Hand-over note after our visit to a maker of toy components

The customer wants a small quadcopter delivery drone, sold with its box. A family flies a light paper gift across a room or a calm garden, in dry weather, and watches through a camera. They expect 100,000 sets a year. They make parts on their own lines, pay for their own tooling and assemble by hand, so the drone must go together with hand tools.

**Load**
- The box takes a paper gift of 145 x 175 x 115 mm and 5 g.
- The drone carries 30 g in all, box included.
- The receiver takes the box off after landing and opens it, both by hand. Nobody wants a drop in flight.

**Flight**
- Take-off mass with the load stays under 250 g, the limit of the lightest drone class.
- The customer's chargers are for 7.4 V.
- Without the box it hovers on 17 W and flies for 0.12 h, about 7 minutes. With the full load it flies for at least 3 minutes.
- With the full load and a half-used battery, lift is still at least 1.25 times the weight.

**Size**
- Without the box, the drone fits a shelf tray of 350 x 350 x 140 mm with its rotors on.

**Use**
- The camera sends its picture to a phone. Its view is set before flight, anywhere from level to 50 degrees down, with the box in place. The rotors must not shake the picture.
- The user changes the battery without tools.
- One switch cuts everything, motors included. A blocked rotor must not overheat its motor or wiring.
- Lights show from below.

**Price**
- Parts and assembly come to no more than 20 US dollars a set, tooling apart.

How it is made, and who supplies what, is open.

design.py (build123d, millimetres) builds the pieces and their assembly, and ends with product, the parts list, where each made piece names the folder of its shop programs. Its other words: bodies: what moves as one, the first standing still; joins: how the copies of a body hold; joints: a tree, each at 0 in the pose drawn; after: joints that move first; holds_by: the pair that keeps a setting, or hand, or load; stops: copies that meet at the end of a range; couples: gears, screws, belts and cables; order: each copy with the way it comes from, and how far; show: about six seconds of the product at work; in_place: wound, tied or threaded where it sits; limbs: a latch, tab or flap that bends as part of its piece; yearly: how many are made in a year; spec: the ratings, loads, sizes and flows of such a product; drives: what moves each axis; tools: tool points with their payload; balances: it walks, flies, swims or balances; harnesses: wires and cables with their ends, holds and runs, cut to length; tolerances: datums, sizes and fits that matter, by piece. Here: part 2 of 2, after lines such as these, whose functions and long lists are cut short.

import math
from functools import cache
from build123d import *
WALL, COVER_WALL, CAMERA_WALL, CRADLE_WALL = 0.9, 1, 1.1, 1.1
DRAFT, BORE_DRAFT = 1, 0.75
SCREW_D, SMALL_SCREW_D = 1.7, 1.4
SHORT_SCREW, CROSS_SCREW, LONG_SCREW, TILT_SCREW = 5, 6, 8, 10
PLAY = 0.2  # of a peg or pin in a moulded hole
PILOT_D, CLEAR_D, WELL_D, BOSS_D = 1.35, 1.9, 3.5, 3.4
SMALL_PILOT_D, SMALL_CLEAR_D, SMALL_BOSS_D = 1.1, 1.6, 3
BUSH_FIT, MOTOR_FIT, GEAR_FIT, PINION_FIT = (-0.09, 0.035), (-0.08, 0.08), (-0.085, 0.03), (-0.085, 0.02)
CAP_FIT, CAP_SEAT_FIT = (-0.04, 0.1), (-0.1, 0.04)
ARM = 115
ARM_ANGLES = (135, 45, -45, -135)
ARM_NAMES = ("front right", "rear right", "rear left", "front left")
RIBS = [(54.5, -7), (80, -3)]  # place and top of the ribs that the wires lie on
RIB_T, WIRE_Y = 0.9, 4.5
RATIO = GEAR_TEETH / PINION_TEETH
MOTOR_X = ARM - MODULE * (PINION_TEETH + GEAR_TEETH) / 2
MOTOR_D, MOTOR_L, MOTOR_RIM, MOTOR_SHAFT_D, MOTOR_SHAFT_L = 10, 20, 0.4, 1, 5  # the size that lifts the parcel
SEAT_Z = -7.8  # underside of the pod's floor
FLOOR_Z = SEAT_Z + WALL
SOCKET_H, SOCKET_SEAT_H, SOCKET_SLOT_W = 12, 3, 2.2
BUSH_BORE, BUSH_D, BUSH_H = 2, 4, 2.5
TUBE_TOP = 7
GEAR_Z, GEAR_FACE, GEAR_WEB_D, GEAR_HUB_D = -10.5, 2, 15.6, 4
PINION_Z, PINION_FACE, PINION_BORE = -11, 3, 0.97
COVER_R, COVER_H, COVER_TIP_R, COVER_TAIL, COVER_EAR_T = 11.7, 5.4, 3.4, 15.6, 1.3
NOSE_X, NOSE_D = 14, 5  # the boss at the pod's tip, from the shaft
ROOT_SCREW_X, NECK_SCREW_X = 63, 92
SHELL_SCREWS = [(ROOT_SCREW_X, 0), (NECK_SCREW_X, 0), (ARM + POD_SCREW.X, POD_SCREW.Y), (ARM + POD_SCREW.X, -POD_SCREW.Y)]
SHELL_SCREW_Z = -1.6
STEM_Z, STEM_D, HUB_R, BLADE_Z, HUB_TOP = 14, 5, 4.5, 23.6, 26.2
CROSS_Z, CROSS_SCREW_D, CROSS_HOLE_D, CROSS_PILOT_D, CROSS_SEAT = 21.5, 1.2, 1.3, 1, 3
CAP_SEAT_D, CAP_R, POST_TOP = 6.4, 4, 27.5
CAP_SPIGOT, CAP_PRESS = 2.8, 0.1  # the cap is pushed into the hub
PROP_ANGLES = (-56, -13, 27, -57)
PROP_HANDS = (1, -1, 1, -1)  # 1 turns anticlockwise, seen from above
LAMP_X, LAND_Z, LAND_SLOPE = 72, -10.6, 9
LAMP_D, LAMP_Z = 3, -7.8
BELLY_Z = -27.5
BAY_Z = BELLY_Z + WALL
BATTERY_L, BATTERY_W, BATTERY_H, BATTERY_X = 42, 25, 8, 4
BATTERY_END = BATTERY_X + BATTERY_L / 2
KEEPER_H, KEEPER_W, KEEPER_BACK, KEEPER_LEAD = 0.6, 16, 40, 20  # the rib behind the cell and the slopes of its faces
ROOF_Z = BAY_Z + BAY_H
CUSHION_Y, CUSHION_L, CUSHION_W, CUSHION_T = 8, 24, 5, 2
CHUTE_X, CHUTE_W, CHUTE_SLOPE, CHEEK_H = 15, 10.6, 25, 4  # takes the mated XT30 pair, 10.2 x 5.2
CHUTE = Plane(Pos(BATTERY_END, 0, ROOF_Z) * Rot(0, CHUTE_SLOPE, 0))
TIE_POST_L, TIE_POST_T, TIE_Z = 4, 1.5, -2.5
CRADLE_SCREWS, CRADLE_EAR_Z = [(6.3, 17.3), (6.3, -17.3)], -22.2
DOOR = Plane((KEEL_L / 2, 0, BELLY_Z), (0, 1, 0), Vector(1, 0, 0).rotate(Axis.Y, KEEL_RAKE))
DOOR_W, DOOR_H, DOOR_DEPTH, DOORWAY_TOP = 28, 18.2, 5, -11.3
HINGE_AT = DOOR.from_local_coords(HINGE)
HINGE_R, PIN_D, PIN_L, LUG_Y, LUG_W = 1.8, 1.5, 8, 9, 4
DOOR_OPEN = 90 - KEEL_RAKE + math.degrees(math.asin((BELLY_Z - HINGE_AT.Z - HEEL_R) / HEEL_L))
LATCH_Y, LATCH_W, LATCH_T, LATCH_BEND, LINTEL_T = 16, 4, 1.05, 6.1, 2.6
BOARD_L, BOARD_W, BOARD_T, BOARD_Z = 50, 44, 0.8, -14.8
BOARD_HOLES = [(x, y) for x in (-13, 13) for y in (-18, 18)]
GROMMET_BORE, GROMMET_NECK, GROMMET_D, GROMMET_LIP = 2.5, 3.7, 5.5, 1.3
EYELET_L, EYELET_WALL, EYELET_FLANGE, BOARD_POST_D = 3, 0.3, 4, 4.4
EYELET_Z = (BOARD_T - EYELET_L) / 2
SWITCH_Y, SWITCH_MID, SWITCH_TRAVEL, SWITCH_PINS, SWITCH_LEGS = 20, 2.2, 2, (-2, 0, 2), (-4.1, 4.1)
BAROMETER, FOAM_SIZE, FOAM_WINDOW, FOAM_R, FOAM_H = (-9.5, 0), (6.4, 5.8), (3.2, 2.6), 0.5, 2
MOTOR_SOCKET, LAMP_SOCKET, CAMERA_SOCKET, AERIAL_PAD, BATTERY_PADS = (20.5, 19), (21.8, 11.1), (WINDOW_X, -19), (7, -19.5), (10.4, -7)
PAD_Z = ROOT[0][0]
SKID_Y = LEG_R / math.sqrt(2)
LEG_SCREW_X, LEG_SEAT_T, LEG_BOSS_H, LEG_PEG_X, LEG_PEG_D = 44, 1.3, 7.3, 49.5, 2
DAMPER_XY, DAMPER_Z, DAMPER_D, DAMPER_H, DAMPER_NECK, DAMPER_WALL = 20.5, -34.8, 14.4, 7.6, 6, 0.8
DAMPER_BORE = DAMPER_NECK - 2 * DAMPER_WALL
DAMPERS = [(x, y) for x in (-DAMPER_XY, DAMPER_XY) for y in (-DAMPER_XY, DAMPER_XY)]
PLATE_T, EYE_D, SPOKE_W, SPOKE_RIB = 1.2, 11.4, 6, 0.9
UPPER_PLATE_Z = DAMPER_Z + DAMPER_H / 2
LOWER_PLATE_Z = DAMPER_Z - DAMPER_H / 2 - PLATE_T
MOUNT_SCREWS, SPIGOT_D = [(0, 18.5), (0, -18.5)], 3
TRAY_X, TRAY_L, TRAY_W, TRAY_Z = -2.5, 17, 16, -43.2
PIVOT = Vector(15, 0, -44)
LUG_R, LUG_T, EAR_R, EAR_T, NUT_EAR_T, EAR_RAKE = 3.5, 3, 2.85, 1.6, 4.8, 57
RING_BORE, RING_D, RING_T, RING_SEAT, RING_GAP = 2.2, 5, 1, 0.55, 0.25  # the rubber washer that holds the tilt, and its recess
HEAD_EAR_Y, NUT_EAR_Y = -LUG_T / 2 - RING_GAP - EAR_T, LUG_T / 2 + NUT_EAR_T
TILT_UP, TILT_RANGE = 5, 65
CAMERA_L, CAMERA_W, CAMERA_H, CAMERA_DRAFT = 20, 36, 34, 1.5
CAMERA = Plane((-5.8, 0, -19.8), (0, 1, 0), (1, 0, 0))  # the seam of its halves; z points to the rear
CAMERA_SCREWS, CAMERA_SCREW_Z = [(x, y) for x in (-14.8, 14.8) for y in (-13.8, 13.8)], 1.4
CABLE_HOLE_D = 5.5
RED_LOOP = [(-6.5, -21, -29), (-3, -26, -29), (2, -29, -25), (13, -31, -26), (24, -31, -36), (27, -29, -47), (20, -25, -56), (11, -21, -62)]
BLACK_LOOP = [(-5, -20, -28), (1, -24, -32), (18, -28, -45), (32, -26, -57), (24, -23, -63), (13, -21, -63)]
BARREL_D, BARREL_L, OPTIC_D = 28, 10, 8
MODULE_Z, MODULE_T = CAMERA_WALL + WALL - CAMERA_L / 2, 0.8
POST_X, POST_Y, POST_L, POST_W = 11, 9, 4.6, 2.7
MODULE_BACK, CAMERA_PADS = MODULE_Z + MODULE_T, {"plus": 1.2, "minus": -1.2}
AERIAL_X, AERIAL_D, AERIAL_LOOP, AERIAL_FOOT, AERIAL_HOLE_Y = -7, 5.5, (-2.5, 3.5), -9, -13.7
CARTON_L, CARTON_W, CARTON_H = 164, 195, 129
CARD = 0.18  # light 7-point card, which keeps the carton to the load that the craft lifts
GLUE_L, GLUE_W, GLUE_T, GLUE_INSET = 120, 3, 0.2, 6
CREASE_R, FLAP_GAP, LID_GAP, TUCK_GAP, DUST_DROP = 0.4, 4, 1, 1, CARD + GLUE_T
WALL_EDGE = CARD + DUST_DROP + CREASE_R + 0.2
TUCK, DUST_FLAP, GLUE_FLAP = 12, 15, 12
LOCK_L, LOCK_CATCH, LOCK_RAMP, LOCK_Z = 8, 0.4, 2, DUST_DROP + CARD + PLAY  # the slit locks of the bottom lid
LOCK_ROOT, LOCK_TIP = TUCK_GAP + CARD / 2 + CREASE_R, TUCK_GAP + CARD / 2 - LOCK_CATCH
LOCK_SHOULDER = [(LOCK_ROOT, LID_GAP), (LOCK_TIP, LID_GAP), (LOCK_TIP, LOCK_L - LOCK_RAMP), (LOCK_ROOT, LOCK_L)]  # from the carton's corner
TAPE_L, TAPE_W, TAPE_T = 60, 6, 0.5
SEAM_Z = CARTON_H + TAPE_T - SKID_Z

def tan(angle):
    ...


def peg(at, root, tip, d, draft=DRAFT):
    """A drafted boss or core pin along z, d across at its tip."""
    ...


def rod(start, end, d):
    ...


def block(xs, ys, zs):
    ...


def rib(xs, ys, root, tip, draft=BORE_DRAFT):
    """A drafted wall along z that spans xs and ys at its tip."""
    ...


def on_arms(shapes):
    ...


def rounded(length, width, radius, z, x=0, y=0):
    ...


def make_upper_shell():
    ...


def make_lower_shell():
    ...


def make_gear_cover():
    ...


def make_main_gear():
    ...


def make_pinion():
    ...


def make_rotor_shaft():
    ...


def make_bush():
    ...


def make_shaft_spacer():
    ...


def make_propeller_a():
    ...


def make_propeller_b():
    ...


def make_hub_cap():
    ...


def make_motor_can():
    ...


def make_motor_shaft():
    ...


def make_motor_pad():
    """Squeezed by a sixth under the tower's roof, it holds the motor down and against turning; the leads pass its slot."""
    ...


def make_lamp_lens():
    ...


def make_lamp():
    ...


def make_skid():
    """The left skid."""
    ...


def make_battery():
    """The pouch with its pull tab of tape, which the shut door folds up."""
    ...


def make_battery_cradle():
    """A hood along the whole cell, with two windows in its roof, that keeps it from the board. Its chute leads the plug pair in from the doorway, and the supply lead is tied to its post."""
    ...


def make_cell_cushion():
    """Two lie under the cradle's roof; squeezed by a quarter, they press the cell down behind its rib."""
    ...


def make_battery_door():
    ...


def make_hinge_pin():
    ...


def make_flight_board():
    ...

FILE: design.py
def make_grommet():
    with BuildPart() as grommet:
        add([rod((0, 0, z), (0, 0, z + GROMMET_LIP), GROMMET_D) for z in (-GROMMET_LIP, BOARD_T)])
        add(rod((0, 0, 0), (0, 0, BOARD_T), GROMMET_NECK))
        fillet(grommet.edges().filter_by(GeomType.CIRCLE).group_by(SortBy.RADIUS)[-1], 0.4)
        Hole(GROMMET_BORE / 2)
    return grommet.part


def make_eyelet():
    """The board screw clamps it on the post, which squeezes the grommet's lips by a sixth."""
    with BuildPart() as eyelet:
        add([rod((0, 0, 0), (0, 0, EYELET_L), GROMMET_BORE), rod((0, 0, EYELET_L), (0, 0, EYELET_L + EYELET_WALL), EYELET_FLANGE)])
        Hole(GROMMET_BORE / 2 - EYELET_WALL)
    return eyelet.part


def make_foam_frame():
    with BuildPart() as frame:
        extrude(rounded(*FOAM_SIZE, FOAM_R, 0), FOAM_H)
        extrude(rounded(*FOAM_WINDOW, FOAM_R, 0), FOAM_H, mode=Mode.SUBTRACT)
    return frame.part


def make_sensor_foam():
    """Open-cell foam that lies on its frame and keeps draught and light from the barometer."""
    with BuildPart() as foam:
        extrude(rounded(*FOAM_SIZE, FOAM_R, 0), FOAM_H)
    return foam.part


def make_switch_body():
    with BuildPart() as body:
        with Locations(Location((0, 0, SWITCH_MID), (90, 0, 0))):
            Box(8.6, 2 * SWITCH_MID, 4.5)
            with Locations((0, 0, 2.25)):
                Box(2.2 + SWITCH_TRAVEL, 1.7, 2, mode=Mode.SUBTRACT)
        with Locations(*[(x, 0, -1.2) for x in SWITCH_PINS]):
            Box(0.6, 0.4, 4)
        with Locations(*[(x, 0, -1) for x in SWITCH_LEGS]):
            Box(0.3, 1.1, 4)
    return body.part


def make_switch_lever():
    with BuildPart() as lever:
        add(block((-SWITCH_TRAVEL / 2 - 1, -SWITCH_TRAVEL / 2 + 1), (-6.25, -1.3), (SWITCH_MID - 0.75, SWITCH_MID + 0.75)))
    return lever.part


# ---- Camera and its mount


def damper_hollow():
    with BuildPart() as hollow:
        with BuildSketch(Plane.XZ):
            SlotOverall(DAMPER_D - 2 * DAMPER_WALL, DAMPER_H - 2 * DAMPER_WALL)
            Rectangle(DAMPER_BORE, 2 * DAMPER_H)
            split(bisect_by=Plane.YZ)
        revolve()
    return hollow.part


def make_damper():
    with BuildPart() as damper:
        with BuildSketch(Plane.XZ):
            SlotOverall(DAMPER_D, DAMPER_H)
            Rectangle(DAMPER_NECK, DAMPER_H + 2 * PLATE_T)
            with GridLocations(0, DAMPER_H + 2 * PLATE_T + 1.6, 1, 2):
                RectangleRounded(10.6, 1.6, 0.6)
            split(bisect_by=Plane.YZ)
        revolve()
        add(damper_hollow(), mode=Mode.SUBTRACT)
    return damper.part


def spider(z):
    """A plate with four arms, each ending in an eye for a damper."""
    with BuildSketch(Plane.XY.offset(z)) as outline:
        Rectangle(26, 24)
        for angle in (45, -45):
            Rectangle(2 * math.sqrt(2) * DAMPER_XY, SPOKE_W, rotation=angle)
        with Locations(*DAMPERS):
            Circle(EYE_D / 2)
            Circle(DAMPER_NECK / 2, mode=Mode.SUBTRACT)
    return outline.sketch


def spoke_ribs(face, way):
    """They thicken the arms as far as the eyes, on the face that is away from the balls."""
    return on_arms([rib((12.5, math.sqrt(2) * DAMPER_XY - EYE_D / 2), (0.1 - SPOKE_W / 2, SPOKE_W / 2 - 0.1), face - way * 0.3, face + way * SPOKE_RIB, DRAFT)])


def make_upper_plate():
    with BuildPart() as plate:
        extrude(spider(UPPER_PLATE_Z), PLATE_T)
        add(spoke_ribs(UPPER_PLATE_Z + PLATE_T, 1))
        with BuildSketch(Plane.XY.offset(UPPER_PLATE_Z)):
            SlotCenterPoint((0, 0), MOUNT_SCREWS[0], 5.6)
        extrude(amount=PLATE_T)
        add([peg(at, UPPER_PLATE_Z, BELLY_Z, 4.2) for at in MOUNT_SCREWS])
        add([peg((x, 0), UPPER_PLATE_Z, BELLY_Z, 2) for x in (-11, 11)])  # feet that steady it on the belly
        for y in (-6, 6):
            extrude(rounded(9, 5, 2, UPPER_PLATE_Z, 0, y), PLATE_T, mode=Mode.SUBTRACT)
        add(rod((0, 0, UPPER_PLATE_Z), (0, 0, BELLY_Z), SPIGOT_D + 0.2), mode=Mode.SUBTRACT)
        add([rod((*at, UPPER_PLATE_Z), (*at, BELLY_Z), CLEAR_D) for at in MOUNT_SCREWS], mode=Mode.SUBTRACT)
    return plate.part


def tray_form(inset, top):
    with BuildPart() as form:
        extrude(rounded(TRAY_L - 2 * inset, TRAY_W - 2 * inset, 2 - inset, TRAY_Z + inset, TRAY_X), top - TRAY_Z - inset, taper=-3)
    return form.part


def pivot_hole(reach=6):
    return rod(PIVOT - (0, reach, 0), PIVOT, CLEAR_D) + rod(PIVOT, PIVOT + (0, NUT_EAR_Y + 0.5, 0), PILOT_D)


def make_lower_plate():
    top, high = LOWER_PLATE_Z + PLATE_T, LOWER_PLATE_Z - PIVOT.Z
    heel = Vector(EAR_R, 0).rotate(Axis.Z, EAR_RAKE - 90)
    rear = heel.X + (high - heel.Y) / tan(EAR_RAKE)
    with BuildPart() as ears:  # their raked backs stop the camera
        with BuildSketch(Plane.XZ):
            with Locations((PIVOT.X, PIVOT.Z)):
                Circle(EAR_R)
                Polygon(heel, (rear, high), (-5, high), Vector(EAR_R, 0).rotate(Axis.Z, 200), align=None)
        extrude(amount=NUT_EAR_Y + 1, both=True)
        add(rib((0, 30), (HEAD_EAR_Y + 0.03, NUT_EAR_Y), top, PIVOT.Z - 3, 0.6), mode=Mode.INTERSECT)
        add(rib((0, 30), (0.04 - LUG_T / 2 - RING_GAP, LUG_T / 2 - 0.04), PIVOT.Z - 3, top, 0.6), mode=Mode.SUBTRACT)
        add(rib((0, 30), (-LUG_T / 2 - RING_GAP, LUG_T / 2), PIVOT.Z - 3, PIVOT.Z - 2, 30), mode=Mode.SUBTRACT)  # lead-in for lug and washer
    with BuildPart() as plate:
        extrude(spider(LOWER_PLATE_Z), PLATE_T)
        add(spoke_ribs(LOWER_PLATE_Z, -1))
        add(block((0, PIVOT.X + rear), (HEAD_EAR_Y - 0.5, NUT_EAR_Y + 0.5), (LOWER_PLATE_Z, top)))
        add([tray_form(0, top), *(rib((-1, 11), (side * 10.9, side * 11.8), top - 0.5, top + 3, DRAFT) for side in (-1, 1))])
        add(tray_form(WALL, top + 1), mode=Mode.SUBTRACT)
        add(ears.part)
        add(pivot_hole(), mode=Mode.SUBTRACT)
    return plate.part


def make_friction_ring():
    with BuildPart() as ring:
        add(rod((0, 0, 0), (0, 0, RING_T), RING_D))
        Hole(RING_BORE / 2)
    return ring.part


def camera_form(side, inset, past=0):
    """One half of the housing: the back for side 1, the front for -1."""
    with BuildPart() as form:
        lean = lambda z: 2 * (inset + z * tan(CAMERA_DRAFT))
        loft([rounded(CAMERA_W - lean(z), CAMERA_H - lean(z), 2.5 - inset, side * z) for z in (-past, CAMERA_L / 2 - inset)], ruled=True)
        fillet(form.edges().group_by(Axis.Z)[-1 if side > 0 else 0], 1.3 - inset)
    return form.part


def camera_corners(side, size):
    """Screw bosses, run fully into the corners of a half."""
    with BuildPart() as corners:
        for x, y in CAMERA_SCREWS:
            loft([rounded(size + 4 + grow, size + 4 + grow, size / 2, side * z, x + math.copysign(2, x), y + math.copysign(2, y)) for z, grow in ((-2, 0), (CAMERA_L / 2, 0.3))], ruled=True)
    return corners.solids()


def cable_hole():
    return rod((-CAMERA_W / 2 - 1, 0, 0), (-CAMERA_W / 2 + 2, 0, 0), CABLE_HOLE_D)


def make_camera_front():
    with BuildPart() as front:
        add(camera_form(-1, 0))
        add(camera_form(-1, CAMERA_WALL, 1).cut(*camera_corners(-1, SMALL_BOSS_D)), mode=Mode.SUBTRACT)
        add([peg(at, 0, 0.4, 3 - PLAY, 5) for at in CAMERA_SCREWS])  # spigots that locate the back
        add([cable_hole(), rod((0, 0, 0), (0, 0, -CAMERA_L), BARREL_D + 0.2), *(peg(at, 1, -8, SMALL_PILOT_D - 0.1, 0.6) for at in CAMERA_SCREWS)], mode=Mode.SUBTRACT)
    return front.part


def camera_wells():
    return [peg(at, CAMERA_L / 2 + 1, CAMERA_SCREW_Z, WELL_D, 0.5) for at in CAMERA_SCREWS]


def aerial_loop(d, foot):
    """An arch of width d over the aerial, standing on the height foot."""
    with BuildPart() as loop:
        with BuildSketch(Plane.XZ.offset(-AERIAL_LOOP[1])):
            with Locations((AERIAL_X, (CAMERA_L + AERIAL_D) / 2)):
                Circle(d / 2)
                flank, high = Vector(d / 2, 0).rotate(Axis.Z, 3), (CAMERA_L + AERIAL_D) / 2 - foot
                wide = flank.X + (high + flank.Y) * tan(3)
                Polygon((wide, -high), flank, (-flank.X, flank.Y), (-wide, -high), align=None)
        extrude(amount=AERIAL_LOOP[1] - AERIAL_LOOP[0])
    return loop.part


def module_posts():
    """Four angle ribs, tied to the side walls, press the module on the barrel."""
    webs = ((POST_L, CAMERA_WALL, MODULE_BACK), (CAMERA_WALL, POST_W, MODULE_BACK), (CAMERA_W / 2 - 0.7 - POST_X, CAMERA_WALL, 0.5))
    return [rib((sx * POST_X, sx * (POST_X + long)), (sy * POST_Y, sy * (POST_Y - wide)), CAMERA_L / 2 - 0.9, tip, 0.6)
            for sx in (-1, 1) for sy in (-1, 1) for long, wide, tip in webs]


def lug_hole(reach=LUG_T):
    """The pivot hole, with the recess that centres the friction washer."""
    pivot = CAMERA.to_local_coords(Vector())
    return rod(pivot - (reach, 0, 0), pivot + (LUG_T, 0, 0), CLEAR_D) + rod(pivot - (reach, 0, 0), pivot - (LUG_T / 2 - RING_SEAT, 0, 0), RING_D + 0.1)


def make_camera_back():
    pivot = CAMERA.to_local_coords(Vector())
    nose = (LOWER_PLATE_Z - PIVOT.Z) * math.hypot(1, tan(TILT_UP)) - pivot.Z * tan(TILT_UP)  # meets the lower plate
    with BuildPart() as lug:
        with BuildSketch(Plane.YZ):
            with Locations((pivot.Y, pivot.Z)):
                Circle(LUG_R)
                Polygon((-3.4, -pivot.Z), (nose, -pivot.Z), Vector(LUG_R, 0).rotate(Axis.Z, 3), (0, LUG_R - 0.1), (-3.4, LUG_R - 0.1), align=None)
        extrude(amount=LUG_T, both=True)
        add(rib((0.08 - LUG_T / 2, LUG_T / 2 - 0.08), (0, CAMERA_H), -1, pivot.Z + 3, 0.6), mode=Mode.INTERSECT)
    with BuildPart() as back:
        add([camera_form(1, 0), lug.part])
        add(aerial_loop(AERIAL_D + 2 * COVER_WALL, CAMERA_L / 2 - 2))
        add(camera_form(1, CAMERA_WALL, 1).cut(*camera_corners(1, WELL_D + 2 * WALL)), mode=Mode.SUBTRACT)
        add(module_posts())
        add([cable_hole(), aerial_loop(AERIAL_D - 0.25, CAMERA_L / 2 - 2), lug_hole(),
             rod((AERIAL_X, AERIAL_HOLE_Y, 0), (AERIAL_X, AERIAL_HOLE_Y, CAMERA_L), 2.5), *camera_wells(),
             *(rod((*at, 0), (*at, 3), SMALL_CLEAR_D) for at in CAMERA_SCREWS), *(peg(at, -1, 0.5, 3, 5) for at in CAMERA_SCREWS)], mode=Mode.SUBTRACT)
    return back.part


def make_lens_barrel():
    """Stands on its flange, which lies inside the camera's front."""
    r, top = BARREL_D / 2, WALL + CAMERA_WALL + BARREL_L
    with BuildPart() as barrel:
        with BuildSketch(Plane.XZ) as section:
            Polygon((r - WALL, 0), (r + 1, 0), (r + 1, WALL), (r, WALL), (r - 0.4, top), (r - 3, top), (r - 4, top - 1), (OPTIC_D / 2 + 0.1, top - 2.4),
                    (OPTIC_D / 2 + 0.1, top - 2.4 - WALL), (r - 3.6, top - 1 - WALL), (r - 2.6, top - WALL), (r - 0.4 - WALL, top - WALL), align=None)
            fillet(section.vertices().group_by(Axis.Y)[-1].sort_by(Axis.X)[-1], 0.8)
        revolve()
    return barrel.part


def make_camera_module():
    with BuildPart() as module:
        extrude(rounded(33.1, 22, 1, 0), MODULE_T)
        add([block((-5, 5), (-5, 5), (-4, 0)), rod((0, 0, -4), (0, 0, -10), OPTIC_D), block((0, 13), (-6, 6), (MODULE_T, 2.6))])
        add(peg((0, 0), -10, -9, 3, 55), mode=Mode.SUBTRACT)
    return module.part


def make_camera_aerial():
    r = AERIAL_D / 2
    with BuildPart() as aerial:
        with BuildSketch(Plane.XZ):
            Polygon((0, AERIAL_FOOT), (1.6, AERIAL_FOOT), (r, AERIAL_FOOT + 0.8), (r, 12.5), (1.3, 15), (1, 18), (0, 18), align=None)
        revolve()
    return aerial.part


def make_screw(d, length):
    """Pan-head tapping screw with a cross recess."""
    with BuildPart() as screw:
        with BuildSketch(Plane.XZ):
            Polygon((0, -length), (0.1 * d, -length), (d / 2, 0.8 * d - length), (d / 2, 0), (0.95 * d, 0), (0.95 * d, 0.48 * d), (0.65 * d, 0.83 * d), (0, 0.83 * d), align=None)
        revolve()
        with BuildSketch(Plane.XY.offset(0.4 * d)):
            Rectangle(d, d / 4)
            Rectangle(d / 4, d)
        extrude(amount=d, mode=Mode.SUBTRACT)
    return screw.part


# ---- Parcel


def folded(plane, points):
    """The section of card that is folded along these points of its middle."""
    with BuildSketch(plane) as section:
        with BuildLine():
            FilletPolyline(*points, radius=CREASE_R + CARD / 2)
        trace(line_width=CARD)
    return section.sketch


def make_carton():
    """A straight tuck-end carton: four walls with a glue flap, two lids with tucks, four dust flaps.

    The bottom tuck is slit at both ends, and its ears snap over the shoulders of the dust flaps."""
    x, y, edge = (CARTON_L - CARD) / 2, (CARTON_W - CARD) / 2, WALL_EDGE
    with BuildPart() as carton:
        ends = ((CARD / 2, 1, LOCK_ROOT), (CARTON_H - CARD / 2, -1, FLAP_GAP))
        for z, way, _ in ends:
            extrude(folded(Plane.XZ, [(x, z + way * 3), (x, z), (TUCK_GAP - x, z), (TUCK_GAP - x, z + way * TUCK)]), y - LID_GAP, both=True)
        fillet(carton.edges().filter_by(Axis.X).filter_by_position(Axis.Z, TUCK, TUCK + CARD), LOCK_L)
        add([block((-x, FLAP_GAP - x), (side * (y - LID_GAP - LOCK_L), side * y), (0, LOCK_Z)) for side in (-1, 1)], mode=Mode.SUBTRACT)
        extrude(folded(Plane.XY.offset(edge), [(-x, y - LID_GAP), (-x, -y), (x, -y), (x, y), (DUST_DROP - x, y), (DUST_DROP - x, y - GLUE_FLAP)]), CARTON_H - 2 * edge, dir=(0, 0, 1))
        for side in (-1, 1):
            for z, way, gap in ends:
                flap = [(side * y, z + way * 3), (side * y, z + way * DUST_DROP), (side * (y - DUST_FLAP), z + way * DUST_DROP)]
                extrude(folded(Plane.YZ.offset(gap - x), flap), 2 * x - gap - FLAP_GAP, dir=(1, 0, 0))
            with BuildSketch(Plane.XY.offset(DUST_DROP)):
                Polygon(*[(along - x, side * (y - across)) for along, across in LOCK_SHOULDER][::side], align=None)
            extrude(amount=CARD)
    return carton.part


def make_glue_bead():
    """Seals the seam, and the top lid, by which the carton hangs, to its dust flaps; the bottom lid is held by its slit locks, and opens."""
    with BuildPart() as bead:
        Box(GLUE_L, GLUE_W, GLUE_T)
    return bead.part


def make_tape():
    with BuildPart() as tape:
        Box(TAPE_L, TAPE_W, TAPE_T, align=(Align.CENTER, Align.CENTER, Align.MIN))
    return tape.part


# ---- Places

CRAFT = Pos(0, 0, SEAM_Z)
FLIP = Rot(180, 0, 0)
ARMS = [CRAFT * Rot(0, 0, angle) for angle in ARM_ANGLES]
ROTORS = [arm * Pos(ARM, 0) * Rot(0, 0, blade - angle) for arm, angle, blade in zip(ARMS, ARM_ANGLES, PROP_ANGLES)]
MOTORS = [arm * Pos(MOTOR_X, 0, FLOOR_Z) * FLIP for arm in ARMS]
ON_BOARD = CRAFT * Pos(0, 0, BOARD_Z)
ON_CAMERA = CRAFT * Pos(PIVOT) * Rot(0, TILT_UP, 0) * CAMERA.location
GLUE_PLACES = [Pos(0, side * (CARTON_W / 2 - GLUE_INSET), CARTON_H - CARD - GLUE_T / 2) for side in (-1, 1)]
GLUE_PLACES.append(Pos(CARD + (GLUE_T - CARTON_L) / 2, CARTON_W / 2 - GLUE_INSET, CARTON_H / 2) * Rot(0, 90, 0))

if __name__ == "__main__":
    short_screw, long_screw, cross_screw = make_screw(SMALL_SCREW_D, SHORT_SCREW), make_screw(SCREW_D, LONG_SCREW), make_screw(CROSS_SCREW_D, CROSS_SCREW)
    bush, motor_can, motor_shaft, pinion, main_gear = make_bush(), make_motor_can(), make_motor_shaft(), make_pinion(), make_main_gear()
    rotor_shaft, shaft_spacer, hub_cap, gear_cover = make_rotor_shaft(), make_shaft_spacer(), make_hub_cap(), make_gear_cover()
    propeller_a, propeller_b, lamp, lamp_lens = make_propeller_a(), make_propeller_b(), make_lamp(), make_lamp_lens()
    skid, grommet, damper, hinge_pin, tape = make_skid(), make_grommet(), make_damper(), make_hinge_pin(), make_tape()
    motor_pad, eyelet, cell_cushion, glue_bead = make_motor_pad(), make_eyelet(), make_cell_cushion(), make_glue_bead()
    assembly = Compound(children=[
        CRAFT * make_lower_shell(),  # Lower shell-1
        CRAFT * make_upper_shell(),  # Upper shell-1
        *[arm * Pos(ARM, 0, z) * bush for z in (SEAT_Z, TUBE_TOP - BUSH_H) for arm in ARMS],  # Bush
        *[motor * motor_can for motor in MOTORS[0::2]],  # Motor can A
        *[motor * motor_can for motor in MOTORS[1::2]],  # Motor can B
        *[motor * motor_shaft for motor in MOTORS[0::2]],  # Motor shaft A
        *[motor * motor_shaft for motor in MOTORS[1::2]],  # Motor shaft B
        *[arm * Pos(MOTOR_X, 0, FLOOR_Z + MOTOR_L - MOTOR_RIM) * motor_pad for arm in ARMS],  # Motor pad
        *[arm * Pos(MOTOR_X, 0) * pinion for arm in ARMS],  # Pinion
        *[arm * Pos(ARM, 0) * main_gear for arm in ARMS],  # Main gear
        *[rotor * rotor_shaft for rotor in ROTORS],  # Rotor shaft
        *[rotor * shaft_spacer for rotor in ROTORS],  # Shaft spacer
        *[rotor * propeller_a for rotor in ROTORS[0::2]],  # Propeller A
        *[rotor * propeller_b for rotor in ROTORS[1::2]],  # Propeller B
        *[rotor * Pos(0, CROSS_SEAT, CROSS_Z) * Rot(-90, 0, 0) * cross_screw for rotor in ROTORS],  # Propeller screw
        *[rotor * Pos(0, 0, HUB_TOP) * hub_cap for rotor in ROTORS],  # Hub cap
        *[arm * Pos(ARM, 0, SEAT_Z) * gear_cover for arm in ARMS],  # Gear cover
        *[arm * Pos(ARM + NOSE_X, 0, SEAT_Z - COVER_EAR_T) * FLIP * short_screw for arm in ARMS],  # Cover screw
        *[arm * Pos(*at, SHELL_SCREW_Z) * FLIP * short_screw for arm in ARMS for at in SHELL_SCREWS],  # Shell screw
        *[arm * Pos(LAMP_X, 0, LAMP_Z + 1) * Rot(180, 0, 90) * lamp for arm in ARMS],  # Lamp
        *[arm * lamp_lens for arm in ARMS],  # Lamp lens
        *[CRAFT * Rot(0, 0, angle) * skid for angle in (0, 180)],  # Skid
        *[arm * Pos(LEG_SCREW_X, 0, PAD_Z - LEG_SEAT_T) * FLIP * long_screw for arm in ARMS],  # Skid screw
        CRAFT * make_battery_cradle(),  # Battery cradle-1
        *[CRAFT * Pos(BATTERY_X, y, ROOF_Z) * FLIP * cell_cushion for y in (-CUSHION_Y, CUSHION_Y)],  # Cell cushion
        *[CRAFT * Pos(*at, CRADLE_EAR_Z + 1) * short_screw for at in CRADLE_SCREWS],  # Cradle screw
        CRAFT * Pos(BATTERY_X, 0, BAY_Z) * make_battery(),  # Battery-1
        CRAFT * DOOR.location * make_battery_door(),  # Battery door-1
        *[CRAFT * Pos(HINGE_AT + (0, side * (LUG_Y + LUG_W), 0)) * Rot(side * 90, 0, 0) * hinge_pin for side in (-1, 1)],  # Hinge pin
        ON_BOARD * make_flight_board(),  # Flight board-1
        *[ON_BOARD * Pos(*at) * grommet for at in BOARD_HOLES],  # Grommet
        *[ON_BOARD * Pos(*at, EYELET_Z) * eyelet for at in BOARD_HOLES],  # Eyelet
        *[ON_BOARD * Pos(*at, EYELET_Z + EYELET_L + EYELET_WALL) * long_screw for at in BOARD_HOLES],  # Board screw
        ON_BOARD * Pos(*BAROMETER, BOARD_T) * make_foam_frame(),  # Foam frame-1
        ON_BOARD * Pos(*BAROMETER, BOARD_T + FOAM_H) * make_sensor_foam(),  # Sensor foam-1
        ON_BOARD * Pos(0, SWITCH_Y) * FLIP * make_switch_body(),  # Switch body-1
        ON_BOARD * Pos(0, SWITCH_Y) * FLIP * make_switch_lever(),  # Switch lever-1
        CRAFT * make_upper_plate(),  # Upper plate-1
        *[CRAFT * Pos(*at, UPPER_PLATE_Z) * FLIP * long_screw for at in MOUNT_SCREWS],  # Mount screw
        *[CRAFT * Pos(*at, DAMPER_Z) * damper for at in DAMPERS],  # Damper
        CRAFT * make_lower_plate(),  # Lower plate-1
        CRAFT * Pos(PIVOT - (0, LUG_T / 2 - RING_SEAT, 0)) * Rot(90, 0, 0) * make_friction_ring(),  # Friction ring-1
        CRAFT * Pos(PIVOT + (0, HEAD_EAR_Y, 0)) * Rot(90, 0, 0) * make_screw(SCREW_D, TILT_SCREW),  # Tilt screw-1
        ON_CAMERA * make_camera_front(),  # Camera front-1
        ON_CAMERA * make_camera_back(),  # Camera back-1
        ON_CAMERA * Pos(0, 0, MODULE_Z) * FLIP * make_lens_barrel(),  # Lens barrel-1
        ON_CAMERA * Pos(0, 0, MODULE_Z) * make_camera_module(),  # Camera module-1

        ON_CAMERA * Pos(AERIAL_X, 0, (CAMERA_L + AERIAL_D) / 2) * Rot(-90, 0, 0) * make_camera_aerial(),  # Camera aerial-1
        *[ON_CAMERA * Pos(*at, CAMERA_SCREW_Z) * short_screw for at in CAMERA_SCREWS],  # Camera screw
        *[Pos(0, y, CARTON_H) * tape for y in (-SKID_Y, SKID_Y)],  # Tape
        Pos(0, 0, 0) * make_carton(),  # Carton-1
        *[place * glue_bead for place in GLUE_PLACES],  # Glue bead
    ])


def spot(place, x=0, y=0, z=0):
    return [round(v, 3) for v in (place * Pos(x, y, z)).position]


def heading(place, x, y, z):
    return [round(v, 4) for v in (place * Pos(x, y, z)).position - place.position]


def copies(piece, count=4, first=1):
    return [f"{piece}-{k}" for k in range(first, first + count)]


def put(names, way, travel):
    return {"put": names, "from": way, "travel": travel}


def made(material, finish, *names):
    return {name: {"folder": name.lower().replace(" ", "_"), "material": material, "finish": finish} for name in names}


def held_to(limits, *points):
    return [{"at": list(point), "size": list(limits)} for point in points]


def in_pods(x, *heights):
    return [spot(Rot(0, 0, angle), x, 0, z) for z in heights for angle in ARM_ANGLES]


UP, DOWN = [0, 0, 1], [0, 0, -1]
REAR = heading(ON_CAMERA, 0, 0, 1)
NUMBERED = list(enumerate(ARM_NAMES, 1))
PROPELLERS = ["Propeller A-1", "Propeller B-1", "Propeller A-2", "Propeller B-2"]
MOTOR_CANS, MOTOR_SHAFTS = ([name.replace("Propeller", piece) for name in PROPELLERS] for piece in ("Motor can", "Motor shaft"))
# A motor stands shaft down and drives through one mesh, so its sense, seen on its shaft, is that of its propeller, seen from above.
MOTOR = {kind: f"coreless motor {MOTOR_D} x {MOTOR_L}, knurled shaft {MOTOR_SHAFT_D}, 7.4 V, 0.9 ohm, 60000 rpm, {sense} on its shaft, {leads} leads with JST EH plug"
         for kind, sense, leads in (("A", "anticlockwise", "white and black"), ("B", "clockwise", "red and blue"))}
SWITCH = "slide switch SPDT, 8.6 x 4.4, 2 mm travel, lever 4, right angle"
OWN_CORNER = "glued in its arm, the lead reaches only the socket at that arm's root"
PLUG_PAIR = CRAFT * CHUTE.location * Pos(-11.5, 0, 2.75)


def spin(turns):
    return {f"{name} rotor": 360 * turns * hand for name, hand in zip(ARM_NAMES, PROP_HANDS)}


def on_board(ref, **more):
    return {"board": "Flight board-1", "ref": ref, **more}


def glued_on_ribs(arm, y):
    return {f"rib {n}": {"by": "glue", "on": "Lower shell-1", "at": spot(arm, x, y, top + 0.8), "along": heading(arm, 1, 0, 0)} for n, (x, top) in enumerate(RIBS, 1)}


def motor_leads(k):
    """Along the arm, through the slot in the motor's socket and up inside the tower."""
    arm, hand, cap = ARMS[k - 1], PROP_HANDS[k - 1], FLOOR_Z + MOTOR_L - MOTOR_RIM
    y, beside = -hand * WIRE_Y, MOTOR_X - MOTOR_D / 2 - 0.4
    climb = [(NECK_SCREW_X, y, -1), (96.5, y / 3, 1.5), (beside - 0.3, 0, 5), (beside, 0, cap + 2.3), (MOTOR_X, 0, cap + 2.3)]
    plus, minus = ("white", "black") if hand > 0 else ("red", "blue")
    return {"name": f"Motor leads {k}", "after": "Board screw-1",
            "ends": {"plug": on_board(f"J{k + 3}", keyed=OWN_CORNER),
                     "motor": {"on": MOTOR_CANS[k - 1], "by": "lead", "at": spot(arm, MOTOR_X, 0, cap), "out": UP, "row": heading(arm, 0, 1, 0), "pitch": 1}},
            "holds": glued_on_ribs(arm, y),
            "runs": [["plug", 34, spot(arm, 32, y / 3, 0), spot(arm, 47, y, -5), "rib 1", 27, "rib 2"],
                     {"via": ["rib 2", 37, *[spot(arm, *point) for point in climb], "motor"], "dressed": True}],
            "wires": [[f"VM{k}", "plug.1", "motor.1", f"AWG28 {plus} PTFE", 1.6], [f"M{k}", "plug.2", "motor.2", f"AWG28 {minus} PTFE", 1.6]]}


def lamp_leads(k):
    """Soldered to the lamp on the bench, then laid along the other side of the arm."""
    arm, y = ARMS[k - 1], PROP_HANDS[k - 1] * WIRE_Y
    return {"name": f"Lamp leads {k}", "after": f"Lamp-{k}",
            "ends": {"plug": on_board(f"J{k + 7}", after="Board screw-1", keyed=OWN_CORNER),
                     "lamp": {"on": f"Lamp-{k}", "by": "solder", "at": spot(arm, LAMP_X - 0.25, 0, LAMP_Z + 4.2), "out": heading(arm, -1, 0, 0), "row": heading(arm, 0, 1, 0), "pitch": 2.5}},
            "holds": {"rib 1": {**glued_on_ribs(arm, y)["rib 1"], "after": "Board screw-1"}},
            "runs": [["plug", 38, spot(arm, 27, 1.6 * y, -2), spot(arm, 46, y, -5.5), "rib 1", 19, spot(arm, ROOT_SCREW_X, y, -4.5), "lamp"]],
            "wires": [["LAMP_K", "plug.1", "lamp.1", "AWG32 black", 0.015], [f"LAMP{k}", "plug.2", "lamp.2", "AWG32 yellow", 0.015]]}


OTHER_LEADS = [
    # Soldered to the board on the bench. Its loop in the dome lets the socket follow the cell out of the doorway, where the pair is parted by hand
    {"name": "Supply lead", "after": "Switch body-1",
     "ends": {"pads": on_board("J1", out=UP),
              "socket": {"by": "XT30", "mates": "Battery lead.plug", "at": spot(PLUG_PAIR), "out": heading(PLUG_PAIR, -1, 0, 0), "row": [0, 1, 0], "after": "Battery-1"}},
     "holds": {"post": {"tie": "Battery cradle-1", "at": spot(CRAFT, CHUTE_X - 3.5, BATTERY_PADS[1], TIE_Z), "along": UP, "after": "Board screw-1"}},
     "runs": [["pads", 11, "post", 54, *[spot(CRAFT, *point) for point in ((10, -12, 7), (1, -16, 5), (-3, -8, -1))], "socket"]],
     "wires": [["VBAT", "pads.1", "socket.1", "AWG18 silicone red", 6.6], ["GND", "pads.2", "socket.2", "AWG18 silicone black", 6.6]]},
    {"name": "Battery lead", "after": "Battery-1",
     "ends": {"cell": {"on": "Battery-1", "by": "lead", "at": spot(CRAFT, BATTERY_END, -9, BAY_Z + 2.5), "out": [1, 0, 0], "row": [0, 1, 0], "pitch": 2.5},
              "plug": {"by": "XT30", "mates": "Supply lead.socket", "at": spot(PLUG_PAIR), "out": heading(PLUG_PAIR, 1, 0, 0), "row": [0, 1, 0]}},
     "runs": [["cell", 24, spot(CRAFT, BATTERY_END + 7.5, -5, -20), "plug"]],
     "wires": [["VBAT", "cell.1", "plug.1", "AWG18 silicone red", 6.6], ["GND", "cell.2", "plug.2", "AWG18 silicone black", 6.6]]},
    {"name": "Camera lead", "after": "Camera module-1",
     "ends": {"plug": on_board("J2", after="Tilt screw-1"),
              **{pad: {"on": "Camera module-1", "by": "solder", "at": spot(ON_CAMERA, -2.5, y, MODULE_BACK + 0.6), "out": [0, -1, 0]} for pad, y in CAMERA_PADS.items()}},
     "holds": {f"{pad} dab": {"by": "glue", "on": "Camera module-1", "at": spot(ON_CAMERA, -8.5, y, MODULE_BACK + 0.7), "along": [0, 1, 0]} for pad, y in CAMERA_PADS.items()},
     "runs": [["plug", length, *[spot(CRAFT, *point) for point in loop], spot(ON_CAMERA, -CAMERA_W / 2, CAMERA_PADS[pad]), f"{pad} dab", 5, pad]
              for pad, length, loop in (("plus", 88, RED_LOOP), ("minus", 85, BLACK_LOOP))],
     "wires": [["VCAM", "plug.1", "plus.1", "AWG26 red", 0.15], ["GND", "plug.2", "minus.1", "AWG28 black", 0.15]]},
    {"name": "Camera coax", "after": "Camera module-1",
     "ends": {"module": {"on": "Camera module-1", "by": "solder", "at": spot(ON_CAMERA, 0, 8.5, MODULE_BACK), "out": REAR},
              "aerial": {"on": "Camera aerial-1", "by": "lead", "at": spot(ON_CAMERA, AERIAL_X, AERIAL_FOOT, (CAMERA_L + AERIAL_D) / 2), "out": heading(ON_CAMERA, 0, -1, 0)}},
     "runs": [["module", 56, *[spot(ON_CAMERA, *point) for point in ((4, 7, 0), (9, -1, 0), (4, -10, 0), (-5, -12.5, 2), (AERIAL_X, AERIAL_HOLE_Y, CAMERA_L / 2))], "aerial"]],
     "cables": [{"kind": "coax", "d": 0.81, "from": "module", "to": "aerial"}]},
    {"name": "Radio aerial", "after": "Switch body-1",
     "ends": {"pad": on_board("J3", out=UP), "tip": {"by": "open", "at": spot(CRAFT, -18, -24, -6), "out": [1, 0, 0]}},
     "runs": [{"via": ["pad", 31, spot(CRAFT, 3, -22, -6.5), "tip"], "dressed": True}],
     "wires": [["AERIAL", "pad.1", "tip.1", "AWG28 white", 0.01]]},
]

product = {
    "name": "Camera quadcopter with parcel",
    "yearly": 100000,
    "pieces": {
        **made("ABS", "#a3161f paint", "Lower shell", "Upper shell", "Battery door"),
        **made("ABS", "#d5d6d8 paint", "Camera front", "Camera back", "Lens barrel"),
        **made("PA6-GF30", "#d5d6d8 paint", "Upper plate", "Lower plate"),
        **made("PP", "black plastic", "Propeller A", "Propeller B"),
        **made("PA6", "black plastic", "Skid"),
        **made("ABS", "black plastic", "Gear cover", "Battery cradle"),
        **made("ABS", "chrome", "Hub cap"),
        **made("acetal (POM)", "white plastic", "Main gear", "Shaft spacer"),
        **made("PA6", "white plastic", "Pinion"),
        **made("PC", "#eeeaea plastic", "Lamp lens"),
        **made("silicone", "black rubber", "Damper", "Grommet", "Motor pad"),
        **made("stainless steel 420", "steel", "Rotor shaft"),
        **made("FR4", "green", "Flight board"),
        **made("foam", "black foam", "Foam frame", "Sensor foam", "Cell cushion"),
        **made("card", "#e4dfe2 card", "Carton"),
        **{f"Motor can {kind}": {"bought": name, "material": "steel, nickel plated", "finish": "nickel", "grams": 6.82} for kind, name in MOTOR.items()},
        **{f"Motor shaft {kind}": {"bought": name, "material": "stainless steel", "finish": "steel", "grams": 0.18} for kind, name in MOTOR.items()},
        "Bush": {"bought": f"sintered bronze bush {BUSH_BORE} x {BUSH_D} x {BUSH_H}", "material": "sintered bronze", "finish": "bronze", "grams": 0.155},
        "Lamp": {"bought": "LED 3"},
        "Battery": {"bought": "lithium polymer pack of two pouch cells 402540, 7.4 V, 320 mAh, 45 C, with pull tab, XT30 lead and a protection board that balances them and reads its own thermistor",
                    "material": "foil pouch, lithium polymer", "finish": "silver foil", "grams": 17},
        "Switch body": {"bought": SWITCH, "material": "zinc steel", "finish": "zinc steel", "grams": 0.37},
        "Switch lever": {"bought": SWITCH, "material": "pom", "finish": "black plastic", "grams": 0.04},
        "Camera module": {"bought": "Wi-Fi camera module with lens and step-down regulator, 0.3 megapixel, 7.4 V 0.15 A", "material": "FR4", "finish": "black plastic", "grams": 2.5},
        "Camera aerial": {"bought": "2.4 GHz sleeve aerial in shrink tube, 5.5 x 27, with coax lead", "material": "rubber", "finish": "black rubber", "grams": 0.8},
        "Tape": {"bought": "removable stretch-release foam tape, double-sided, 60 x 6 x 0.5", "material": "foam", "finish": "white foam", "grams": 0.1},
        "Glue bead": {"bought": "hot-melt EVA resin for cartons", "material": "EVA resin", "finish": "clear", "grams": 0.07},
        "Eyelet": {"bought": "tubular rivet DIN 7340 A 2.5 x 0.3 x 3", "material": "brass", "finish": "brass", "grams": 0.08},
        "Friction ring": {"bought": f"rubber washer {RING_BORE} x {RING_D} x {RING_T}, 70 Shore A", "material": "rubber NBR", "finish": "black rubber", "grams": 0.02},
        "Hinge pin": {"bought": f"knurled hinge pin {PIN_D} x {PIN_L}", "material": "steel, nickel plated", "finish": "nickel", "grams": 0.11},
        "Propeller screw": {"bought": f"TAPPING {CROSS_SCREW_D}x{CROSS_SCREW}", "finish": "blackened steel"},
        **{f"{name} screw": {"bought": f"TAPPING {SMALL_SCREW_D}x{SHORT_SCREW}", "finish": "blackened steel"} for name in ("Shell", "Cover", "Cradle", "Camera")},
        **{f"{name} screw": {"bought": f"TAPPING {SCREW_D}x{LONG_SCREW}"} for name in ("Board", "Mount")},
        "Skid screw": {"bought": f"TAPPING {SCREW_D}x{LONG_SCREW}", "finish": "blackened steel"},
        "Tilt screw": {"bought": f"TAPPING {SCREW_D}x{TILT_SCREW}"},
    },
    "bodies": {
        "airframe": ["Lower shell-1"],
        # The spacer is loose on its shaft and only dragged round
        **{f"{name} rotor": [f"{piece}-{k}" for piece in ("Rotor shaft", "Main gear", "Shaft spacer", "Propeller screw", "Hub cap")] + [PROPELLERS[k - 1]] for k, name in NUMBERED},
        **{f"{name} pinion": [MOTOR_SHAFTS[k - 1], f"Pinion-{k}"] for k, name in NUMBERED},
        "camera": ["Camera back-1", "Camera front-1", "Lens barrel-1", "Camera module-1", "Camera aerial-1", "Friction ring-1", *copies("Camera screw")],
        "door": ["Battery door-1"],
        "switch lever": ["Switch lever-1"],
    },
    "joins": [
        # Besides their fit, the bushes are shut in by gear and spacer, the motors by their pads, and pins, pinions and gears sit on knurls.
        *[[name, "Lower shell-1", "press"] for name in copies("Bush", 8) + MOTOR_CANS + copies("Hinge pin", 2)],
        *[[lamp, "Lower shell-1", "glue"] for lamp in copies("Lamp")],
        *[[hub, shaft, "press"] for hub, shaft in zip(copies("Pinion") + copies("Main gear"), MOTOR_SHAFTS + copies("Rotor shaft"))],
        *[[cap, propeller, "press"] for cap, propeller in zip(copies("Hub cap"), PROPELLERS)],
        *[[lens, "Lower shell-1", "snap"] for lens in copies("Lamp lens")],
        *[[damper, plate, "snap"] for damper in copies("Damper") for plate in ("Upper plate-1", "Lower plate-1")],
        *[[grommet, "Flight board-1", "snap"] for grommet in copies("Grommet")],
        *[[f"Tape-{k}", other, "glue"] for k in (1, 2) for other in (f"Skid-{k}", "Carton-1")],
        ["Switch body-1", "Flight board-1", "solder"],
        *[["Foam frame-1", other, "glue"] for other in ("Flight board-1", "Sensor foam-1")],
        ["Camera aerial-1", "Camera back-1", "press"],
        *[[cushion, "Battery cradle-1", "glue"] for cushion in copies("Cell cushion", 2)],
        ["Battery-1", "Lower shell-1", "rests"],  # it lies behind a rib, and the two cushions press it down
        *[[bead, "Carton-1", "glue"] for bead in copies("Glue bead", len(GLUE_PLACES))],
    ],
    "tolerances": {
        "Lower shell": {"features": [*held_to(BUSH_FIT, *in_pods(ARM, SEAT_Z + BUSH_H / 2, TUBE_TOP - BUSH_H / 2)),
                                     *held_to(MOTOR_FIT, *in_pods(MOTOR_X, FLOOR_Z + SOCKET_SEAT_H / 2))]},
        "Main gear": {"features": held_to(GEAR_FIT, (0, 0, GEAR_Z + GEAR_FACE / 2))},
        "Pinion": {"features": held_to(PINION_FIT, (0, 0, PINION_Z + PINION_FACE / 2))},
        "Hub cap": {"features": held_to(CAP_FIT, ((CAP_SEAT_D + CAP_PRESS) / 2, 0, -CAP_SPIGOT / 2))},
        **{f"Propeller {kind}": {"features": held_to(CAP_SEAT_FIT, (0, CAP_SEAT_D / 2, HUB_TOP - CAP_SPIGOT / 2))} for kind in "AB"},
    },
    "joints": [
        *[{"name": f"{name} {part}", "type": "hinge", "on": "airframe", "moves": f"{name} {part}", "at": spot(ARMS[k - 1], x, 0, SEAT_Z), "axis": UP}
          for part, x in (("rotor", ARM), ("pinion", MOTOR_X)) for k, name in NUMBERED],
        {"name": "camera tilt", "type": "hinge", "on": "airframe", "moves": "camera", "at": spot(CRAFT, *PIVOT), "axis": [0, -1, 0], "range": [0, TILT_RANGE],
         "holds_by": ["Friction ring-1", "Lower plate-1"]},
        {"name": "door", "type": "hinge", "on": "airframe", "moves": "door", "at": spot(CRAFT, *HINGE_AT), "axis": [0, 1, 0], "range": [0, DOOR_OPEN], "after": {"latch": LATCH_BEND}},
        {"name": "power switch", "type": "slide", "on": "airframe", "moves": "switch lever", "at": spot(ON_BOARD, 0, SWITCH_Y, -SWITCH_MID), "axis": [1, 0, 0], "range": [0, SWITCH_TRAVEL]},
    ],
    "limbs": [{"name": "latch", "of": "Battery door-1", "box": [[-LATCH_W / 2 - 0.2, LATCH_Y - LATCH_T - 0.3, -LINTEL_T - 2], [LATCH_W / 2 + 0.2, LATCH_Y + 1, DOOR_DEPTH - COVER_WALL - 0.1]],
               "at": spot(CRAFT * DOOR.location, 0, LATCH_Y - LATCH_T / 2, DOOR_DEPTH - COVER_WALL), "axis": [0, -1, 0], "range": [0, LATCH_BEND]}],
    "stops": [
        *[{"joint": "camera tilt", "at": end, "between": ["Camera back-1", "Lower plate-1"]} for end in (0, TILT_RANGE)],
        *[{"joint": "door", "at": end, "between": ["Battery door-1", "Lower shell-1"]} for end in (0, DOOR_OPEN)],
    ],
    "couples": [{"follows": f"{name} pinion", "drive": f"{name} rotor", "ratio": -RATIO, "between": [f"Pinion-{k}", f"Main gear-{k}"]} for k, name in NUMBERED],
    # The drives are sized for flight with the carton in the downwash. A motor draws 1.6 A at the rating, and 2.2 A at the peak, from a full pack.
    "drives": [{"joint": f"{name} rotor", "by": [MOTOR_CANS[k - 1], MOTOR_SHAFTS[k - 1]], "rated": 0.0084, "peak": 0.012, "speed": 7300 * 6} for k, name in NUMBERED],
    # The payload is all that hangs under the skids; the empty carton is 21 g of it.
    "tools": [{"on": "Skid-1", "at": [0, 0, CARTON_H], "payload_kg": 0.03}],
    "balances": True,
    # Rails. VBAT: the two-cell pack, 7.4 V (8.4 full), 2.4 A in bare hover, 4 A with the carton, 9.2 A at most; by Battery lead, XT30 pair (15 A) and Supply lead to the pads J1.
    #   VSW: behind the 12 A fuse F1 and the MOSFETs Q5 and Q7, which the slide switch turns on; it feeds all else, so the switch cuts the drives.
    #   VCAM: VSW behind the 0.5 A resettable fuse F2.
    #   +2V8: regulator U5 on VSW, 40 mA, for controller U1, radio U2, inertial sensor U3 and barometer U4, all on the board.
    # Motors 1 to 4: 1 A each in bare hover, 1.4 A with the carton, 2.2 A at most; 3 A fuses F3 to F6, low-side stages Q1 to Q4 (20 A), sockets J4 to J7, Motor leads.
    #   A blocked one would draw 7.5 A; the controller sees it at the shunts R23 to R26, and cuts the motors at 4 A.
    # Lamps 1 to 4: about 9 mA each; stage Q6, sockets J8 to J11, Lamp leads. Camera: 0.15 A, socket J2, Camera lead. Radio: pad J3, Radio aerial.
    "harnesses": [*[leads(k) for leads in (motor_leads, lamp_leads) for k, _ in NUMBERED], *OTHER_LEADS],
    "order": [
        *[{"group": f"motor {k}", "steps": [{"put": [MOTOR_CANS[k - 1], MOTOR_SHAFTS[k - 1]]}, put([f"Pinion-{k}"], DOWN, 8)]} for k, _ in NUMBERED],
        *[{"group": f"geared shaft {k}", "steps": [{"put": [f"Rotor shaft-{k}"]}, put([f"Main gear-{k}"], DOWN, 8)]} for k, _ in NUMBERED],
        *[{"group": f"wired lamp {k}", "steps": [{"put": [f"Lamp-{k}"]}]} for k, _ in NUMBERED],
        {"group": "board", "steps": [{"put": ["Flight board-1"]}, put(["Switch body-1", "Switch lever-1"], DOWN, 8), put(copies("Grommet"), UP, 6), put(copies("Eyelet"), UP, 6),
                                     put(["Foam frame-1"], UP, 8), put(["Sensor foam-1"], UP, 8)]},
        {"group": "mount", "steps": [{"put": ["Upper plate-1"]}, put(copies("Damper"), DOWN, 10), put(["Lower plate-1"], DOWN, 15)]},
        {"group": "back", "steps": [{"put": ["Camera back-1"]}, put(["Camera aerial-1"], heading(ON_CAMERA, 0, -1, 0), 40)]},
        {"group": "camera", "steps": [{"put": ["Camera front-1"]}, put(["Lens barrel-1"], REAR, 25), put(["Camera module-1"], REAR, 25), put(["@back"], REAR, 15),
                                      put(copies("Camera screw"), REAR, 20), put(["Friction ring-1"], [0, -1, 0], 20)]},
        {"group": "cradle", "steps": [{"put": ["Battery cradle-1"]}, put(copies("Cell cushion", 2), DOWN, 10)]},
        {"group": "parcel", "steps": [{"put": ["Carton-1"]}, {"put": copies("Glue bead", len(GLUE_PLACES)), "in_place": "poured"}]},  # laid as the flaps are folded
        {"put": ["Lower shell-1"]},
        put(copies("Bush"), DOWN, 10),
        put(copies("Bush", 4, 5), UP, 10),
        *[put([f"@motor {k}"], UP, 25) for k, _ in NUMBERED],
        *[put([f"@wired lamp {k}"], UP, 20) for k, _ in NUMBERED],
        put(["@cradle"], UP, 35),
        put(copies("Cradle screw", 2), UP, 35),
        {"put": ["@board"], "path": [[0, -1.9, 0], [0, 0, 30]]},
        put(copies("Board screw"), UP, 30),
        put(copies("Motor pad"), UP, 10),
        put(["Upper shell-1"], UP, 30),
        put(copies("Shell screw", 16), DOWN, 25),
        put(copies("Lamp lens"), DOWN, 35),
        {"put": ["Battery-1"], "path": [[0, 0, KEEPER_H + 0.05], [65, 0, 0]]},
        put(["Battery door-1"], list(DOOR.z_dir), 12),
        put(["Hinge pin-1"], [0, -1, 0], 60),
        put(["Hinge pin-2"], [0, 1, 0], 60),
        put(copies("Skid", 2), DOWN, 20),
        put(copies("Skid screw"), DOWN, 85),
        *[put([f"@geared shaft {k}"], DOWN, 40) for k, _ in NUMBERED],
        put(copies("Shaft spacer"), UP, 20),
        put(PROPELLERS, UP, 15),
        *[put([screw], heading(rotor, 0, 1, 0), 8) for screw, rotor in zip(copies("Propeller screw"), ROTORS)],
        put(copies("Hub cap"), UP, 8),
        put(copies("Gear cover"), DOWN, 10),
        put(copies("Cover screw"), DOWN, 12),
        put(["@mount"], DOWN, 70),
        put(copies("Mount screw", 2), DOWN, 25),
        put(["@camera"], DOWN, 55),
        put(["Tilt screw-1"], [0, -1, 0], 11),
        put(copies("Tape", 2), DOWN, 5),
        put(["@parcel"], DOWN, 20),
    ],
    "show": [
        {"light": True, "seconds": 0.5},
        {"move": spin(2), "seconds": 1.5},
        {"move": {**spin(6), "camera tilt": 50}, "seconds": 2, "steady": True},
        {"move": {**spin(10), "camera tilt": 0}, "seconds": 2, "steady": True},
    ],
    # Power and flying time are those of the bare craft.
    "spec": {"grams": 130 + 24, "volts": 7.4, "watts": 17, "run_hours": 0.12},
}
